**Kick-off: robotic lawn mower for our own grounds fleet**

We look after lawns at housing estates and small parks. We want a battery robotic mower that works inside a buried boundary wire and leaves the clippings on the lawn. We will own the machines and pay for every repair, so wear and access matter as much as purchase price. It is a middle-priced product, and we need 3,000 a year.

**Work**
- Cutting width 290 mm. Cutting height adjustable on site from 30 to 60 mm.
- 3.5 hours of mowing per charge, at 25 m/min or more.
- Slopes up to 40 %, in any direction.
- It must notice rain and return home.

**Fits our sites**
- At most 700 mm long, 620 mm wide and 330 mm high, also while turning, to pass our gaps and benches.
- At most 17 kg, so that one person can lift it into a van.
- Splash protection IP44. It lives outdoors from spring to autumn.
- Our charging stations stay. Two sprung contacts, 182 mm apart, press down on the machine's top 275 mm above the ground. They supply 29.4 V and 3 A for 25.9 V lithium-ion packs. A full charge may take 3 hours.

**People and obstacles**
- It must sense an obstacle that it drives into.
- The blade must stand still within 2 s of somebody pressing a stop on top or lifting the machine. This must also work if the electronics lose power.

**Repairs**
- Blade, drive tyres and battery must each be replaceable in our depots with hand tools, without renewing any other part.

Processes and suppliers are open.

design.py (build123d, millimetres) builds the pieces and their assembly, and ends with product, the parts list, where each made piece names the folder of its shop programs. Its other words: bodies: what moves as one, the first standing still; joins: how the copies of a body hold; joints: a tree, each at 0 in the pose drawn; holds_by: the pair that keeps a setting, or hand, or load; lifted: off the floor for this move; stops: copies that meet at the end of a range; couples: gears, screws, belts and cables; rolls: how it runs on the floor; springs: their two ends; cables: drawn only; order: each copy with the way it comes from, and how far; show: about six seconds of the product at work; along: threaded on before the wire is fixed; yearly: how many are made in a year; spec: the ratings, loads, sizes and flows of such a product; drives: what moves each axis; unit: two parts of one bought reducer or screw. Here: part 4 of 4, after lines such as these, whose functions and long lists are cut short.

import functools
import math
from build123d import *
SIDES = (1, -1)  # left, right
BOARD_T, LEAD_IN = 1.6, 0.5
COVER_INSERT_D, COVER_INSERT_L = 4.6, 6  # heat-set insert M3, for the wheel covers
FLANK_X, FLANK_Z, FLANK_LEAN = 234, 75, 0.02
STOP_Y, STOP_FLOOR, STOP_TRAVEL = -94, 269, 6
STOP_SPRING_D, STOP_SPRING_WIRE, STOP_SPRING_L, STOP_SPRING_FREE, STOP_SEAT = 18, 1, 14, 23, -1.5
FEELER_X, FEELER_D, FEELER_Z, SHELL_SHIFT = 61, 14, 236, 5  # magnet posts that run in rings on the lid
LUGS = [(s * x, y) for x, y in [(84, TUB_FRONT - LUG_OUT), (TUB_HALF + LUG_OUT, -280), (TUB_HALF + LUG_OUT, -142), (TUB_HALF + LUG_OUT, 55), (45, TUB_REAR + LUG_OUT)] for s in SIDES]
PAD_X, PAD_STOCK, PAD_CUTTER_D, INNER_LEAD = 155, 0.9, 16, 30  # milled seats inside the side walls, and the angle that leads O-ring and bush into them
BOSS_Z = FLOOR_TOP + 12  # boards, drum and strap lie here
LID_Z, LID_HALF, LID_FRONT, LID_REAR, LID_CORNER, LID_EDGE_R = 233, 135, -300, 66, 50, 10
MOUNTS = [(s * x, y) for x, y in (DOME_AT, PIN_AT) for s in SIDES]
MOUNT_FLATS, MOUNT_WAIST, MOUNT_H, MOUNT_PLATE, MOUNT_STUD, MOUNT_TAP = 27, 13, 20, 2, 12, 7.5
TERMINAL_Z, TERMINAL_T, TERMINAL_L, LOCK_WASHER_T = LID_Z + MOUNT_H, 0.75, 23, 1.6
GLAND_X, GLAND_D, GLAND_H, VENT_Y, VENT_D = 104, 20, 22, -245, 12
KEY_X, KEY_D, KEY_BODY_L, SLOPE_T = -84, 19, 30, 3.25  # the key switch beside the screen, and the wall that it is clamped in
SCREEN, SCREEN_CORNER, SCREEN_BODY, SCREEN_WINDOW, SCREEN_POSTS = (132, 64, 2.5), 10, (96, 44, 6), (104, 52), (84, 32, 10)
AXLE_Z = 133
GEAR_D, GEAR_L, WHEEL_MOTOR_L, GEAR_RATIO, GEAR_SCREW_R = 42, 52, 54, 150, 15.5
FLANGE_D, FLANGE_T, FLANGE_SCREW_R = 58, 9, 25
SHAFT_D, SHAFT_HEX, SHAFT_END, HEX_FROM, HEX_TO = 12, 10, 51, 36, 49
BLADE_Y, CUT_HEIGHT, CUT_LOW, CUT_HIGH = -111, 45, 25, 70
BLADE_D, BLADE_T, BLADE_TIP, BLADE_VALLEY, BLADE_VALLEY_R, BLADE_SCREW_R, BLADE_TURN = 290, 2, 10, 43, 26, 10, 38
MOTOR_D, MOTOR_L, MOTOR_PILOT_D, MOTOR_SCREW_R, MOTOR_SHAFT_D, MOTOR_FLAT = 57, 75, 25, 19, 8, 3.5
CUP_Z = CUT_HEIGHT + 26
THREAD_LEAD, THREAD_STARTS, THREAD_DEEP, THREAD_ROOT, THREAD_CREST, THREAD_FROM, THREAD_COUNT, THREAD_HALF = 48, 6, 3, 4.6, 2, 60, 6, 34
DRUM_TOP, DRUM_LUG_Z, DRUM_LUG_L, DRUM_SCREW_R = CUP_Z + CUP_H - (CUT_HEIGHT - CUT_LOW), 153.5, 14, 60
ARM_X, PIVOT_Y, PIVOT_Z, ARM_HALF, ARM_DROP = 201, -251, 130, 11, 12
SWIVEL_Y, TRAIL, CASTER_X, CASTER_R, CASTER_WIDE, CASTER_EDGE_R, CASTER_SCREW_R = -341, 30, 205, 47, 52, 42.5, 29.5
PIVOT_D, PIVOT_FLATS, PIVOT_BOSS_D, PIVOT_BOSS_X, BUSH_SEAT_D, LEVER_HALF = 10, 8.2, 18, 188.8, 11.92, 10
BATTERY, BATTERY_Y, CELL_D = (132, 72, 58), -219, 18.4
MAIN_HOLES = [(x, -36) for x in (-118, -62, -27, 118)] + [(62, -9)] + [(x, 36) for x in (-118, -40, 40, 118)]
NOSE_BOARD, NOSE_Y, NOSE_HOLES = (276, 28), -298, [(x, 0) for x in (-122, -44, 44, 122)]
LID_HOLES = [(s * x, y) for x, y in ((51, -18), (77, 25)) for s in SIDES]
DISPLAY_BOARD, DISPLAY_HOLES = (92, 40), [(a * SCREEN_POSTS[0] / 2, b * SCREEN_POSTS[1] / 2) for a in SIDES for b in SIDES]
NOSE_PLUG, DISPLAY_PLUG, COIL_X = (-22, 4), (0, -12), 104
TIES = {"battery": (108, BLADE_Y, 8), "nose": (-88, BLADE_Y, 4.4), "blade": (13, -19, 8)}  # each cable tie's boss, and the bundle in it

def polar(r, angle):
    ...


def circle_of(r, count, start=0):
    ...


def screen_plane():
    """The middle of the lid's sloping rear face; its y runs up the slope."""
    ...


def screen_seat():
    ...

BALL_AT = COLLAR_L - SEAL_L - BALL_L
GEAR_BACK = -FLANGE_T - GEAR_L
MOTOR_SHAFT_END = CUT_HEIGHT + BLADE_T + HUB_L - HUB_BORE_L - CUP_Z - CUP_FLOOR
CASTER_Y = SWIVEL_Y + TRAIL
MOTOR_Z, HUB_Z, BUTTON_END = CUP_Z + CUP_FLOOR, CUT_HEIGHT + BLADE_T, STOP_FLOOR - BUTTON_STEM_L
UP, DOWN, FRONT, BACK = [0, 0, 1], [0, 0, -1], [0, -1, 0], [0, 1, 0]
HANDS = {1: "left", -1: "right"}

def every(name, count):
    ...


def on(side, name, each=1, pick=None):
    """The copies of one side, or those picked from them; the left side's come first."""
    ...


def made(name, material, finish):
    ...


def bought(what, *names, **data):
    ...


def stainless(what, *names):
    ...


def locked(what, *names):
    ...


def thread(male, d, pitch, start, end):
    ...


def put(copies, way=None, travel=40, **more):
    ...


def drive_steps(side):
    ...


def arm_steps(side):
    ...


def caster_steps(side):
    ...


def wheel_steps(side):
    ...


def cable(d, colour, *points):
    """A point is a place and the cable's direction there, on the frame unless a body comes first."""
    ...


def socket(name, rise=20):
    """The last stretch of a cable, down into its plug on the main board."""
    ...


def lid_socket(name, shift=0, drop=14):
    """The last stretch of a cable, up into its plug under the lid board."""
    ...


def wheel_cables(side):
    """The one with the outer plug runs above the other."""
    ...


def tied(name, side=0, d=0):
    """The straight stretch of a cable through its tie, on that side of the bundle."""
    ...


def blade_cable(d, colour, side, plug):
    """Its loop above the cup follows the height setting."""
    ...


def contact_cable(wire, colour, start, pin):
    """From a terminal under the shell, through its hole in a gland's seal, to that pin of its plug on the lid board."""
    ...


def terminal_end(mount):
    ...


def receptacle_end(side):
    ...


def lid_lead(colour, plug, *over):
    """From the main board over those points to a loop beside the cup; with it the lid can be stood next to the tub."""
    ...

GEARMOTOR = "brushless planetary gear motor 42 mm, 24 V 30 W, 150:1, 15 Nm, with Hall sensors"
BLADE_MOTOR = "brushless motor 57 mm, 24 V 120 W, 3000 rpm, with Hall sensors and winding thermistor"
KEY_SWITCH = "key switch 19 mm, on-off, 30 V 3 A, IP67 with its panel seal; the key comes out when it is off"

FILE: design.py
GLAND = "nylon gland M20 x 1.5 with a slit three-wire seal, IP68"
RUBBER_MOUNT = "waisted rubber buffer mount 27 x 20 M6, hexagon plates, stud 12 mm and tapped hole"
NEEDLE_BEARING = "drawn cup needle bearing HK1210, 12 x 16 x 10"
MESHES = [f"{row} mesh" for row in ("Top", "Upper", "Middle", "Lower", "Bottom")]
RED, BLACK, GREY = "#c8101a plastic", "black plastic", "#303030 plastic"
HEIGHT_RANGE = [360 * (z - CUT_HEIGHT) / THREAD_LEAD for z in (CUT_LOW, CUT_HIGH)]
SCREEN_OUT = [round(v, 3) for v in screen_plane().z_dir]
SCREEN_IN = [-v for v in SCREEN_OUT]
KEY_AT, KEY_BACK = (screen_plane().from_local_coords((KEY_X, 0, z)) for z in (0, -KEY_BODY_L))
DISPLAY_SOCKET = screen_seat().from_local_coords((DISPLAY_PLUG[0], DISPLAY_PLUG[1] - 2, -SCREEN_POSTS[2] - BOARD_T))

product = {
    "name": "Robotic lawn mower with a 290 mm star blade",
    "yearly": 3000,
    "pieces": {
        **made("Shell", "ASA", RED), **made("Front bumper", "PP", GREY), **made("Nose strip", "rubber EPDM", "black rubber"), **made("Left skirt", "ASA", GREY), **made("Right skirt", "ASA", GREY),
        **made("Badge", "ABS", "chrome"), **made("Wheel badge", "ABS", "chrome"), **made("Stop bezel", "ASA", "#8c8c8c plastic"), **made("Stop button", "ASA", RED),
        **made("Stop spring", "stainless steel 304", "stainless steel"), **made("Charging dome", "stainless steel 303", "chrome"), **made("Rain pin", "stainless steel 303", "stainless steel"),
        **made("Rain ring", "stainless steel 304", "stainless steel"), **made("Blade sink", "aluminium 6063-T6", "black anodised aluminium"),
        **made("Wheel hub", "stainless steel 303", "stainless steel"), **made("Clamp spindle", "stainless steel 303", "stainless steel"),
        **{name: piece for mesh_name in MESHES for name, piece in made(mesh_name, "stainless steel 304", "stainless steel").items()},
        **made("Tub", "ABS", BLACK), **made("Lid", "ABS", BLACK), **made("Ballast", "stainless steel 304", "stainless steel"), **made("Gasket", "foam", "black foam"), **made("Rear bumper", "PP", BLACK), **made("Rear bar", "stainless steel 304", "stainless steel"),
        **made("Battery strap", "aluminium 5052-H32", "aluminium"), **made("Battery pad", "foam", "black foam"), **made("Screen tape", "foam", "black foam"),
        **made("Main board", "FR4", "green"), **made("Nose board", "FR4", "green"), **made("Lid board", "FR4", "green"), **made("Display board", "FR4", "green"),
        **made("Output flange", "aluminium 6061-T6", "aluminium"), **made("Wheel", "PA6-GF30", BLACK), **made("Tyre", "rubber EPDM", "black rubber"), **made("Wheel cover", "ASA", GREY),
        **made("Drum", "acetal (POM)", "white plastic"), **made("Seal ring", "aluminium 5052-H32", "aluminium"), **made("Motor cup", "PA6-GF30", BLACK), **made("Guard", "PP", BLACK),
        **made("Blade hub", "aluminium 6061-T6", "aluminium"), **made("Blade", "stainless steel 420", "stainless steel"),
        **made("Front arm", "PA6-GF30", BLACK), **made("Pivot shaft", "stainless steel 303", "stainless steel"), **made("Float lever", "PA6-GF30", BLACK), **made("Bellows", "rubber EPDM", "black rubber"),
        **made("Swivel cap", "PP", BLACK), **made("Left fork", "stainless steel 304", "stainless steel"), **made("Right fork", "stainless steel 304", "stainless steel"),
        **made("Caster pin", "stainless steel 303", "stainless steel"), **made("Caster tyre", "rubber EPDM", "black rubber"), **made("Outer caster hub", "PA6-GF30", BLACK), **made("Inner caster hub", "PA6-GF30", BLACK),

        **bought(GEARMOTOR, "Gear case", material="steel", finish="bright steel", grams=270, threads=[thread(False, 3, 0.5, (x, y, -FLANGE_T), (x, y, -FLANGE_T - 10.5)) for x, y in circle_of(GEAR_SCREW_R, 4)]),
        **bought(GEARMOTOR, "Gear output", material="hardened steel", finish="bright steel", grams=190, threads=[thread(False, 6, 1, (0, 0, SHAFT_END), (0, 0, SHAFT_END - 16))]),
        **bought(GEARMOTOR, "Sun pinion", material="hardened steel", finish="bright steel", grams=2),
        **bought(GEARMOTOR, "Wheel motor stator", material="steel", finish="black paint", grams=290),
        **bought(GEARMOTOR, "Wheel motor rotor", material="steel", finish="bright steel", grams=85),
        **bought(BLADE_MOTOR, "Blade motor stator", material="steel", finish="black paint", grams=760, threads=[thread(False, 4, 0.7, (x, y, 0), (x, y, 8.5)) for x, y in circle_of(MOTOR_SCREW_R, 4, 45)]),
        **bought(BLADE_MOTOR, "Blade motor rotor", material="steel", finish="bright steel", grams=240, threads=[thread(False, 4, 0.7, (0, 0, MOTOR_SHAFT_END), (0, 0, MOTOR_SHAFT_END + 11))]),
        **bought("lithium-ion battery pack 7S3P 18650, 25.9 V 7.5 Ah, with protection board and thermistor", "Battery", material="PVC", finish="#2858a8 plastic", grams=900),
        **bought("touchscreen module, 3.5 inch TFT behind a sealed cover glass, 5 V 0.6 W", "Touchscreen", material="glass", finish="#182028 plastic", grams=85,
                 threads=[thread(False, 3, 0.5, (x, y - 2, -SCREEN_POSTS[2]), (x, y - 2, -3)) for x, y in DISPLAY_HOLES]),
        **bought("bridge driver chip DRV8432, 52 V 7 A, HSOP-36", "Bridge driver", material="epoxy", finish=BLACK, grams=2),
        **bought("finned heat sink 14 x 14 x 10, self-adhesive", "Heat sink", material="aluminium", finish="black anodised aluminium", grams=3),

        **bought(RUBBER_MOUNT, "Mount foot", material="steel", finish="zinc steel", grams=12, threads=[thread(False, 6, 1, (0, 0, 0), (0, 0, MOUNT_TAP))]),
        **bought(RUBBER_MOUNT, "Mount rubber", material="rubber NR", finish="black rubber", grams=5),
        **bought(RUBBER_MOUNT, "Mount head", material="steel", finish="zinc steel", grams=13, threads=[thread(True, 6, 1, (0, 0, MOUNT_H), (0, 0, MOUNT_H + MOUNT_STUD))]),
        **bought(NEEDLE_BEARING, "Needle bearing cup", material="case-hardened sheet steel", finish="bright steel", grams=2.5),
        **bought(NEEDLE_BEARING, "Needles", material="bearing steel 100Cr6", finish="bright steel", grams=2),
        **bought("rotary shaft seal 12 x 22 x 7, type A, nbr", "Shaft seal", material="rubber NBR", finish="black rubber", grams=4),
        **bought("flanged composite bush 10 x 12 x 9, flange 18", "Pivot bush", material="mild steel strip with sintered bronze and PTFE lining", finish="tin-plated steel", grams=3.4),
        **bought(GLAND, "Cable gland", material="PA6", finish=BLACK, grams=7, threads=[thread(True, GLAND_D, 1.5, (0, 0, 0), (0, 0, -10))]),
        **bought(GLAND, "Gland seal", material="rubber NBR", finish="black rubber", grams=2),
        **bought("gland locknut M20 x 1.5, nylon", "Gland nut", material="PA6", finish=BLACK, grams=2, threads=[thread(False, GLAND_D, 1.5, (0, 0, 0), (0, 0, 6))]),
        **bought(KEY_SWITCH, "Key switch", material="zinc", finish="chrome", grams=28, threads=[thread(True, KEY_D, 1, (0, 0, 0), (0, 0, -14))]),
        **bought(KEY_SWITCH, "Key", material="brass", finish="nickel", grams=18),
        **bought("panel nut M19 x 1, brass", "Key switch nut", material="brass", finish="nickel", grams=3, threads=[thread(False, KEY_D, 1, (0, 0, 0), (0, 0, 3))]),
        **bought("membrane vent plug M12 x 1.5, nylon, IP67", "Vent", material="PA6", finish=BLACK, grams=2, threads=[thread(True, 12, 1.5, (0, 0, 0), (0, 0, -9))]),
        **bought("gland locknut M12 x 1.5, nylon", "Vent nut", material="PA6", finish=BLACK, grams=1, threads=[thread(False, 12, 1.5, (0, 0, 0), (0, 0, 4))]),
        **bought("bare ring terminal 1.5 mm2, M6", "Ring terminal", material="copper", finish="tin", grams=1),
        **bought("flag receptacle 4.8 x 0.8 for 0.5 mm2, spring clip", "Tab receptacle", material="brass", finish="tin", grams=0.6),
        **bought("spring lock washer M6, DIN 127 B, 6.1 x 11.8 x 1.6", "Lock washer", material="spring steel", finish="zinc steel", grams=0.9),
        **bought("countersunk ring magnet 15 x 4.5 x 4, N42, south pole at the countersink, epoxy-coated neodymium", "Stop magnet", material="neodymium", finish="black paint", grams=4.4),
        **bought("large washer ISO7093 M4, 12 x 1, stainless", "Stop washer", material="stainless steel 304", finish="stainless steel", grams=0.8),
        **bought("aluminium spacer 3.2 x 6 x 4.5", "Sink spacer", material="aluminium", finish="aluminium", grams=0.25),
        **bought("soft thermal pad 16 x 11 x 1.5, 6 W/mK, self-adhesive", "Thermal pad", material="silicone rubber", finish="grey rubber", grams=0.8),
        **bought("countersunk thread-forming screw for plastics 4 x 16, stainless", "Stop screw", material="stainless steel 304", finish="stainless steel", grams=1.3, threads=[thread(True, 4, -1.8, (0, 0, -2), (0, 0, -16))]),
        **bought("releasable screw-mount nylon tie, 3.6 wide, drawn round its bundle", "Battery tie", material="PA6", finish="white plastic", grams=0.8),
        **bought("screw-mount nylon tie, 3.6 wide, drawn round its bundle and cut", "Nose tie", "Blade tie", material="PA6", finish="white plastic", grams=0.8),
        **bought("large washer ISO7093 M6, 18 x 1.6, stainless", "Fork washer", "Pivot washer", material="stainless steel 304", finish="stainless steel", grams=2.8),
        **bought("large washer ISO7093 M6, 18 x 1.6, zinc steel", "Wheel washer", "Mount washer", material="steel", finish="zinc steel", grams=2.8),
        **bought("large washer ISO7093 M4, 12 x 1, zinc steel", "Pin washer", material="steel", finish="zinc steel", grams=0.8),
        **bought("large washer ISO7093 M3, 9 x 0.8, zinc steel", "Skirt washer", material="steel", finish="zinc steel", grams=0.4),
        **bought("steel bearing spacer 8.2 x 11 x 14", "Bearing spacer", material="steel", finish="zinc steel", grams=4.6),
        **bought("BEARING 6801", "Output bearing outer ring", "Output bearing inner ring"),
        **bought("sealed ball bearing 608-2RS, 8 x 22 x 7", "Caster bearing outer ring", material="bearing steel 100Cr6", finish="bright steel", grams=8),
        **bought("sealed ball bearing 608-2RS, 8 x 22 x 7", "Caster bearing inner ring", material="bearing steel 100Cr6", finish="bright steel", grams=4),
        **bought("ORING 36x2", "Flange seal"), **bought("ORING 89.5x3", "Cup seal"), **bought("ORING 48x2", "Motor seal"), **bought("MAGNET 10x3", "Bump magnet"), **bought("MAGNET 8x4", "Lift magnet"),
        **bought("ORING 3x1.5", "Gear screw seal"), **bought("ORING 7x1.5", "Mount seal"), **bought("ORING 10x1.2", "Pivot seal"), **bought("NYLON M4", "Sealing washer"),
        **bought("heat-set insert M3, 4.6 x 6, nickel-plated brass", "Cover insert", material="brass", finish="nickel", grams=0.5, threads=[thread(False, 3, 0.5, (0, 0, COVER_INSERT_L), (0, 0, 0))]),
        **bought("INSERT M5x8", "Rim insert", "Floor insert"), **stainless("ISO7040 M6", "Pivot nut"),
        **stainless("ISO7089 M5", "Clamp washer"), **bought("ISO4032 M5", "Clamp nut"), **bought("ORING 5.5x1.5", "Spindle seal"), **bought("ISO7045 M3x12", "Sink screw"),
        **stainless("ISO4762 M5x10", "Lid screw"), **stainless("ISO4762 M5x30", "Ballast screw"), **bought("ISO7045 M3x6", "Display screw"), **locked("ISO4762 M5x10", "Bar screw"), **locked("ISO4762 M6x12", "Mount screw"),
        **locked("ISO4762 M3x35", "Gear screw"), **locked("ISO4762 M6x16", "Wheel bolt"), **locked("ISO7380 M4x8", "Pin screw"), **locked("ISO7380 M4x10", "Motor screw"),
        **stainless("ISO7380 M4x10", "Blade screw"),  # set with fresh threadlocker at every change
        **locked("ISO7380 M4x12", "Flange screw"), **locked("ISO7380 M4x16", "Hub screw"), **locked("ISO7380 M6x12", "Fork screw"), **locked("ISO4026 M4x10", "Hub set screw"),
        **bought("TAPPING 2.9x6.5", "Skirt screw"), **bought("TAPPING 2.9x9.5", "Main board screw", "Nose board screw", "Lid board screw", "Bezel screw"), **bought("TAPPING 2.9x32", "Caster screw"),
        **bought("TAPPING 2.9x13", "Front bumper screw"), **stainless("ISO7045 M3x12", "Cover screw"),
        **bought("TAPPING 3.9x13", "Strap screw", "Drum screw", "Tie screw"), **bought("TAPPING 3.9x16", "Rear bumper screw", "Guard screw"),
    },
    "bodies": {
        "frame": ["Tub-1", "Lid-1"],
        "shell": ["Shell-1", "Nose strip-1", "Badge-1", "Front bumper-1", "Left skirt-1", "Right skirt-1", "Stop bezel-1", *every("Bezel screw", 3), *every("Mount head", 4), *every("Ring terminal", 4), *every("Lock washer", 4),
                  *every("Front bumper screw", 6), *every("Skirt washer", 6), *every("Skirt screw", 6), *[copy for name in MESHES + ["Charging dome", "Rain pin", "Rain ring", "Tab receptacle", "Bump magnet"] for copy in every(name, 2)]],
        "key": ["Key-1"],
        "button": ["Stop button-1", "Stop spring-1", "Stop washer-1", "Stop magnet-1", "Stop screw-1"],
        "cup": ["Motor cup-1", "Motor seal-1", "Blade motor stator-1", "Guard-1", *every("Motor screw", 4), *every("Guard screw", 4)],
        "blade": ["Blade motor rotor-1", "Blade hub-1", "Hub set screw-1", "Hub screw-1", "Blade-1", *every("Blade screw", 4)],
        **{f"{hand} {body}": copies for s, hand in HANDS.items() for body, copies in {
            "wheel": [copy for name in ("Gear output", "Needles", "Output bearing inner ring", "Wheel", "Wheel hub", "Wheel washer", "Wheel bolt", "Tyre", "Wheel cover", "Wheel badge") for copy in on(s, name)] + on(s, "Cover insert", 8) + on(s, "Cover screw", 8),
            "rotor": on(s, "Wheel motor rotor") + on(s, "Sun pinion"),
            "arm": [copy for name in ("Front arm", "Pivot shaft", "Float lever", "Lift magnet", "Swivel cap") for copy in on(s, name)] + on(s, "Pivot washer", 2) + on(s, "Pivot nut", 2) + on(s, "Caster bearing outer ring", 4, [0, 1]),
            "fork": [f"{hand.title()} fork-1"] + [copy for name in ("Caster pin", "Bearing spacer", "Fork washer", "Fork screw", "Pin washer", "Pin screw") for copy in on(s, name, 2)] + on(s, "Caster bearing inner ring", 4),
            "caster": on(s, "Caster tyre") + on(s, "Outer caster hub") + on(s, "Inner caster hub") + on(s, "Caster screw", 4) + on(s, "Caster bearing outer ring", 4, [2, 3]),
        }.items()},
    },
    "joins": [
        *[[copy, "Tub-1", "press"] for copy in every("Rim insert", len(LUGS)) + every("Floor insert", 4)],  # knurled, and melted in with a hot tip
        *[[copy, on(s, "Wheel")[0], "press"] for s in SIDES for copy in on(s, "Cover insert", 8)],
        *[[copy, "Tub-1", "press"] for copy in every("Pivot bush", 4)],
        *[[copy, "Shell-1", "glue"] for name in MESHES + ["Bump magnet", "Rain ring"] for copy in every(name, 2)],
        *[[chip, "Main board-1", "solder"] for chip in every("Bridge driver", 3)], ["Heat sink-1", "Bridge driver-1", "glue"], ["Heat sink-2", "Bridge driver-3", "glue"], ["Thermal pad-1", "Bridge driver-2", "glue"],
        ["Nose strip-1", "Shell-1", "glue"], ["Badge-1", "Shell-1", "glue"], ["Screen tape-1", "Lid-1", "glue"], ["Touchscreen-1", "Screen tape-1", "glue"], ["Battery pad-1", "Battery strap-1", "glue"],
        *[[on(s, a)[0], on(s, b)[0], how] for s in SIDES for a, b, how in (
            ("Needle bearing cup", "Output flange", "press"), ("Output bearing outer ring", "Output flange", "press"), ("Shaft seal", "Output flange", "press"), ("Output bearing inner ring", "Gear output", "glue"),
            ("Wheel", "Wheel hub", "overmould"), ("Tab receptacle", "Rain ring", "clamp"), ("Wheel badge", "Wheel cover", "glue"), ("Lift magnet", "Float lever", "glue"), ("Swivel cap", "Front arm", "snap"))],
        *[[copy, on(s, seat)[0], "press"] for s in SIDES for copy, seat in zip(on(s, "Caster bearing outer ring", 4), ("Front arm", "Front arm", "Outer caster hub", "Inner caster hub"))],
    ],
    "joints": [
        {"name": "cutting height", "type": "screw", "on": "frame", "moves": "cup", "at": [0, BLADE_Y, DRUM_LUG_Z], "axis": UP, "pitch": THREAD_LEAD, "range": HEIGHT_RANGE, "holds_by": ["Drum-1", "Motor cup-1"]},
        {"name": "key", "type": "hinge", "on": "frame", "moves": "key", "at": [round(v, 3) for v in KEY_AT], "axis": [round(v, 6) for v in screen_plane().z_dir], "range": [0, 90], "holds_by": ["Key switch-1", "Key-1"]},
        {"name": "blade", "type": "hinge", "on": "cup", "moves": "blade", "at": [0, BLADE_Y, MOTOR_Z], "axis": UP},
        {"name": "bump", "type": "slide", "on": "frame", "moves": "shell", "at": [0, STOP_Y, TERMINAL_Z], "axis": BACK, "range": [-SHELL_SHIFT, SHELL_SHIFT]},
        {"name": "stop", "type": "slide", "on": "shell", "moves": "button", "at": [0, STOP_Y, STOP_FLOOR], "axis": DOWN, "range": [0, STOP_TRAVEL]},
        *[joint for s, hand in HANDS.items() for joint in (
            {"name": f"{hand} wheel", "type": "hinge", "on": "frame", "moves": f"{hand} wheel", "at": [s * (PAD_X + BALL_AT), 0, AXLE_Z], "axis": [1, 0, 0]},
            {"name": f"{hand} rotor", "type": "hinge", "on": "frame", "moves": f"{hand} rotor", "at": [s * (PAD_X + GEAR_BACK), 0, AXLE_Z], "axis": [1, 0, 0]},
            {"name": f"{hand} float", "type": "hinge", "on": "frame", "moves": f"{hand} arm", "at": [s * PIVOT_BOSS_X, PIVOT_Y, PIVOT_Z], "axis": [1, 0, 0], "range": [0, ARM_DROP], "holds_by": "load", "lifted": True},
            {"name": f"{hand} swivel", "type": "hinge", "on": f"{hand} arm", "moves": f"{hand} fork", "at": [s * ARM_X, SWIVEL_Y, PIVOT_Z], "axis": UP},
            {"name": f"{hand} caster", "type": "hinge", "on": f"{hand} fork", "moves": f"{hand} caster", "at": [s * CASTER_X, CASTER_Y, CASTER_R], "axis": [1, 0, 0]})],
    ],
    "stops": [
        {"joint": "cutting height", "at": HEIGHT_RANGE[0], "between": ["Motor cup-1", "Drum-1"]}, {"joint": "cutting height", "at": HEIGHT_RANGE[1], "between": ["Guard-1", "Tub-1"]},
        {"joint": "stop", "at": 0, "between": ["Stop washer-1", "Stop bezel-1"]}, {"joint": "stop", "at": STOP_TRAVEL, "between": ["Stop button-1", "Stop bezel-1"]},
        *[{"joint": "bump", "at": s * SHELL_SHIFT, "between": ["Shell-1", "Lid-1"]} for s in SIDES],
        *[{"joint": f"{hand} float", "at": at, "between": on(s, "Float lever") + ["Tub-1"]} for s, hand in HANDS.items() for at in (0, ARM_DROP)],
    ],
    "couples": [{"follows": f"{hand} rotor", "drive": f"{hand} wheel", "ratio": GEAR_RATIO, "between": on(s, "Sun pinion") + on(s, "Gear output"), "unit": True} for s, hand in HANDS.items()],
    "drives": [*[{"joint": f"{hand} wheel", "by": on(s, "Wheel motor stator") + on(s, "Wheel motor rotor"), "rated": 5.7, "peak": 15, "speed": 210, "brake": False} for s, hand in HANDS.items()],
               {"joint": "blade", "by": ["Blade motor stator-1", "Blade motor rotor-1"], "rated": 0.38, "peak": 0.6, "speed": 15000, "brake": False}],
    "rolls": {"along": FRONT, "wheels": [[f"{hand} {joint}", on(s, name)[0]] for joint, name in (("wheel", "Tyre"), ("caster", "Caster tyre")) for s, hand in HANDS.items()]},
    "springs": [{"copy": "Stop spring-1", "from": ["shell", [0, STOP_Y, STOP_FLOOR + STOP_SEAT]], "to": ["button", [0, STOP_Y, STOP_FLOOR + STOP_SEAT + STOP_SPRING_L]]},
                *[{"copy": copy, "from": ["frame", [x, y, LID_Z + MOUNT_PLATE]], "to": ["shell", [x, y, TERMINAL_Z - MOUNT_PLATE]]} for copy, (x, y) in zip(every("Mount rubber", 4), MOUNTS)]],
    # Rails, all on the main board:
    #   25.9 V, 15 A fuse: battery -> red lead with an XT60 plug (30 A) -> fuse; its thermistor has a grey lead. The charging domes feed this rail at 29.4 V, 3 A through the lid board and a diode.
    #   25.9 V keyed, 2 A fuse: black lid lead -> key switch -> both converters, both relay coils and the precharge. With the key out, the bridges are dead and the blade is braked.
    #   25.9 V switched, 14 A peak: main relay (16 A) -> three bridge drivers. 100 ohm charge their capacitors first; the processor reads the rail, closes at 90 %, and sees a welded contact.
    #     A diode across the relay's contact leads what the wheel motors generate, when the mower is pushed or rolls, into the battery.
    #   12 V, 0.2 A: step-down converter -> gate drive.    5 V, 1.5 A: step-down converter -> motor Hall sensors, touchscreen, display board.
    #   3.3 V, 0.5 A: regulator -> processor, tilt sensor, compass, nose and lid boards.    3 V: coin cell -> the timetable's clock.
    # Wheel motors, 1.3 A rated, 3.5 A peak: a driver each, black phase cable (3 x 0.75 mm2) and grey Hall cable; they brake through their drivers' low sides.
    # Blade motor, 4.5 A rated, 7 A peak: third driver with a shunt, 3 x 1 mm2 through the brake relay, and a grey cable for Hall sensors and thermistor.
    # Stop: the lid board gives RUN only between +6 and +16 mT, so a pressed button, a lost or reversed magnet, a lifted shell and a broken core all clear a latch, which drops both relays.
    #   The brake relay's back contacts put the blade motor on 3 x 0.22 ohm, which stop it within 2 s without power. The latch is set again only by a start from the screen.
    #   A watchdog that only the lift check resets clears the latch too, when the firmware hangs.
    # Boundary coils and lift sensors: nose cable. Stop, bump and rain sensors and the display: grey lid lead. Each rain pin (blue) and its ring (white) go to the lid board.
    # Contact plugs on the lid board, from rear to front: 1 dome (left: red, charge; right: black, ground), 2 ring, 3 rain pin.
    "cables": [
        cable(5, "red", ((50, BATTERY_Y + BATTERY[1] / 2, 145), BACK), ((76, -148, 134), (0.8, 1, -0.45)), *tied("battery", 1, 5), ((99, -35, 161), BACK), ((98, 75, 161), BACK), *socket("battery", 22)),
        cable(2.4, "grey", ((44, BATTERY_Y + BATTERY[1] / 2, 145), BACK), ((71, -146, 134), (0.8, 1, -0.45)), *tied("battery", -1, 2.4), ((93, -35, 159), BACK), ((90, 30, 160), (-0.1, 1, 0)), ((82, 84, 152), (-0.1, 1, -0.2)), *socket("thermistor", 16)),
        *wheel_cables(1), *wheel_cables(-1), blade_cable(4.5, "black", 1, "blade motor"), blade_cable(3, "grey", -1, "blade Hall"),
        cable(4, "grey", ((NOSE_PLUG[0], NOSE_Y + NOSE_PLUG[1], BOSS_Z + BOARD_T), UP), ((NOSE_PLUG[0], NOSE_Y + NOSE_PLUG[1], BOSS_Z + 14), UP), ((-50, -288, 148), (-1, 0.3, 0)), ((-102, -235, 145), (0, 1, -0.2)),
              *tied("nose"), ((-102, -35, 161), BACK), ((-76, 70, 161), (0.3, 1, 0)), *socket("nose", 22)),
        lid_lead("black", "lid power", ((62, 76, 163), (0, -1, 0.1)), ((98, 28, 170), (1, -0.7, 0.1))), lid_lead("grey", "lid signal", ((-30, 78, 161), (-0.7, -1, 0.1)), ((-92, 30, 172), (-1, -0.7, 0.1))),
        cable(4, "grey", (DISPLAY_SOCKET, SCREEN_IN), (DISPLAY_SOCKET + Vector(SCREEN_IN) * 9, SCREEN_IN), ((-8, 55, 170), (-0.25, -1, 0)), ((-26, -30, 184), (0, -1, 0.1)), *lid_socket("display")),
        cable(3, "grey", (KEY_BACK, SCREEN_IN), ((78, 46, 176), (-0.5, -1, 0)), ((32, -30, 186), (-0.2, -1, 0.1)), *lid_socket("key")),
        *[lead for s, colour, dome, pin in zip(SIDES, ("red", "black"), MOUNTS[:2], MOUNTS[2:]) for lead in (
            contact_cable("dome", colour, terminal_end(dome), 1), contact_cable("pin", "blue", terminal_end(pin), -1), contact_cable("ring", "white", receptacle_end(s), 0))],
    ],
    "order": [
        put("Tub-1"), put(every("Rim insert", len(LUGS)), UP, 12), put(every("Floor insert", 4), DOWN, 12),
        *drive_steps(1), *drive_steps(-1), *arm_steps(1), *arm_steps(-1),
        put("Cup seal-1", UP, 80), put("Seal ring-1", UP, 80), put("Drum-1", UP, 80), put(every("Drum screw", 4), UP, 70),
        put("Clamp nut-1", [1, 0, 0], 30), put("Clamp washer-1", [-1, 0, 0], 30),
        {"group": "clamp spindle", "steps": [put("Clamp spindle-1"), put("Spindle seal-1", [-1, 0, 0], 15)]}, put("@clamp spindle", [-1, 0, 0], 200),
        {"group": "cutting unit", "steps": [put("Motor cup-1"), put("Motor seal-1", UP, 120), put(["Blade motor stator-1", "Blade motor rotor-1"], UP, 140), put(every("Motor screw", 4), DOWN, 20),
                                            put("Blade hub-1", DOWN, 25), put("Hub screw-1", DOWN, 25), put("Hub set screw-1", [*[round(v, 3) for v in polar(1, BLADE_TURN + 45)], 0], 20)]},
        put("@cutting unit", UP, 144, lead=THREAD_LEAD, at=[0, BLADE_Y, CUP_Z]),
        {"group": "main board", "steps": [put("Main board-1"), put(every("Bridge driver", 3), UP, 10), put(every("Heat sink", 2), UP, 10),
                                          put("Thermal pad-1", UP, 10), put(every("Sink spacer", 2), UP, 10), put("Blade sink-1", UP, 10), put(every("Sink screw", 2), DOWN, 15)]},
        put("@main board", UP, 70), put("Nose board-1", UP, 70), put(every("Main board screw", len(MAIN_HOLES)) + every("Nose board screw", 4), UP, 70),
        put("Battery-1", UP, 80), {"group": "battery strap", "steps": [put("Battery strap-1"), put("Battery pad-1", DOWN, 10)]}, put("@battery strap", UP, 60), put(every("Strap screw", 2), UP, 60),
        put([f"{name.title()} tie-1" for name in TIES], UP, 60), put(every("Tie screw", 3), UP, 60), put("Gasket-1", UP, 20),
        {"group": "lid", "steps": [
            put("Lid-1"), *[put(on(s, "Cable gland") + on(s, "Gland seal"), UP, 15) for s in SIDES], put("Vent-1", UP, 15), put(every("Gland nut", 2) + ["Vent nut-1"], DOWN, 15),
            put(["Key switch-1", "Key-1"], SCREEN_OUT, 35), put("Key switch nut-1", SCREEN_IN, 30), put(every("Mount seal", 4), UP, 10),
            *[put([f"Mount {part}-{k + 1}" for part in ("foot", "rubber", "head")], UP, 10) for k in range(4)], put(every("Mount washer", 4), DOWN, 10), put(every("Mount screw", 4), DOWN, 20),
            put("Lid board-1", DOWN, 20), put(every("Lid board screw", len(LID_HOLES)), DOWN, 20),
            put("Screen tape-1", SCREEN_OUT, 10), put("Touchscreen-1", SCREEN_OUT, 20), put("Display board-1", SCREEN_IN, 10), put(every("Display screw", 4), SCREEN_IN, 10)]},
        put("@lid", UP, 60), put(every("Lid screw", len(LUGS) - 2), UP, 20), put("Ballast-1", UP, 40), put(every("Ballast screw", 2), UP, 40),
        *caster_steps(1), *caster_steps(-1),
        put("Rear bumper-1", path=[[0, 0, -3], [0, 60, -40]]), put(every("Rear bumper screw", 4), DOWN), *wheel_steps(1), *wheel_steps(-1),
        put("Rear bar-1", DOWN), put(every("Bar screw", 4), DOWN), put("Guard-1", DOWN), put(every("Guard screw", 4), DOWN), put("Blade-1", DOWN, 20), put(every("Blade screw", 4), DOWN, 20),
        put(every("Ring terminal", 4), UP, 15), put(every("Lock washer", 4), UP, 15),
        {"group": "shell", "steps": [
            put("Shell-1"), put([copy for name in MESHES for copy in every(name, 2)], FRONT, 20), put("Nose strip-1", [0, -1, 0.3], 20), put("Badge-1", UP, 10), put(every("Bump magnet", 2), DOWN, 10),
            put(every("Rain ring", 2), UP, 25), put(every("Tab receptacle", 2), DOWN, 10),
            put("Front bumper-1", FRONT, 60), put(every("Front bumper screw", 6), BACK, 20),
            *[step for s, hand in HANDS.items() for step in (put(f"{hand.title()} skirt-1", [s, 0, FLANK_LEAN], 10), put(on(s, "Skirt washer", 3), [-s, 0, -FLANK_LEAN], 10), put(on(s, "Skirt screw", 3), [-s, 0, -FLANK_LEAN], 12))],
            put("Stop bezel-1", UP), put(every("Bezel screw", 3), DOWN, 15), put("Stop spring-1", UP, 20), put("Stop button-1", UP, 45), put("Stop washer-1", DOWN, 10), put("Stop magnet-1", DOWN, 10), put("Stop screw-1", DOWN, 25)]},
        put("@shell", UP, 240), put(every("Charging dome", 2) + every("Rain pin", 2), UP, 30),
    ],
    "show": [
        {"move": {"cutting height": -120}, "seconds": 1},
        {"move": {"blade": -1080}, "seconds": 0.7},
        {"move": {"roll": 600, "blade": -4680}, "seconds": 2, "steady": True},
        {"move": {"bump": SHELL_SHIFT, "blade": -5040}, "seconds": 0.3},
        {"move": {"bump": 0, "left swivel": 180, "right swivel": -180, "roll": 540, "blade": -5760}, "seconds": 0.8},
        {"move": {"roll": 300, "blade": -7200}, "seconds": 1, "steady": True},
        {"move": {"stop": STOP_TRAVEL, "blade": -7380}, "seconds": 0.4},
    ],
    "spec": {"size": [580, 500, 290], "grams": 16000, "volts": 25.9, "ip": 44, "run_hours": 3.5},
}
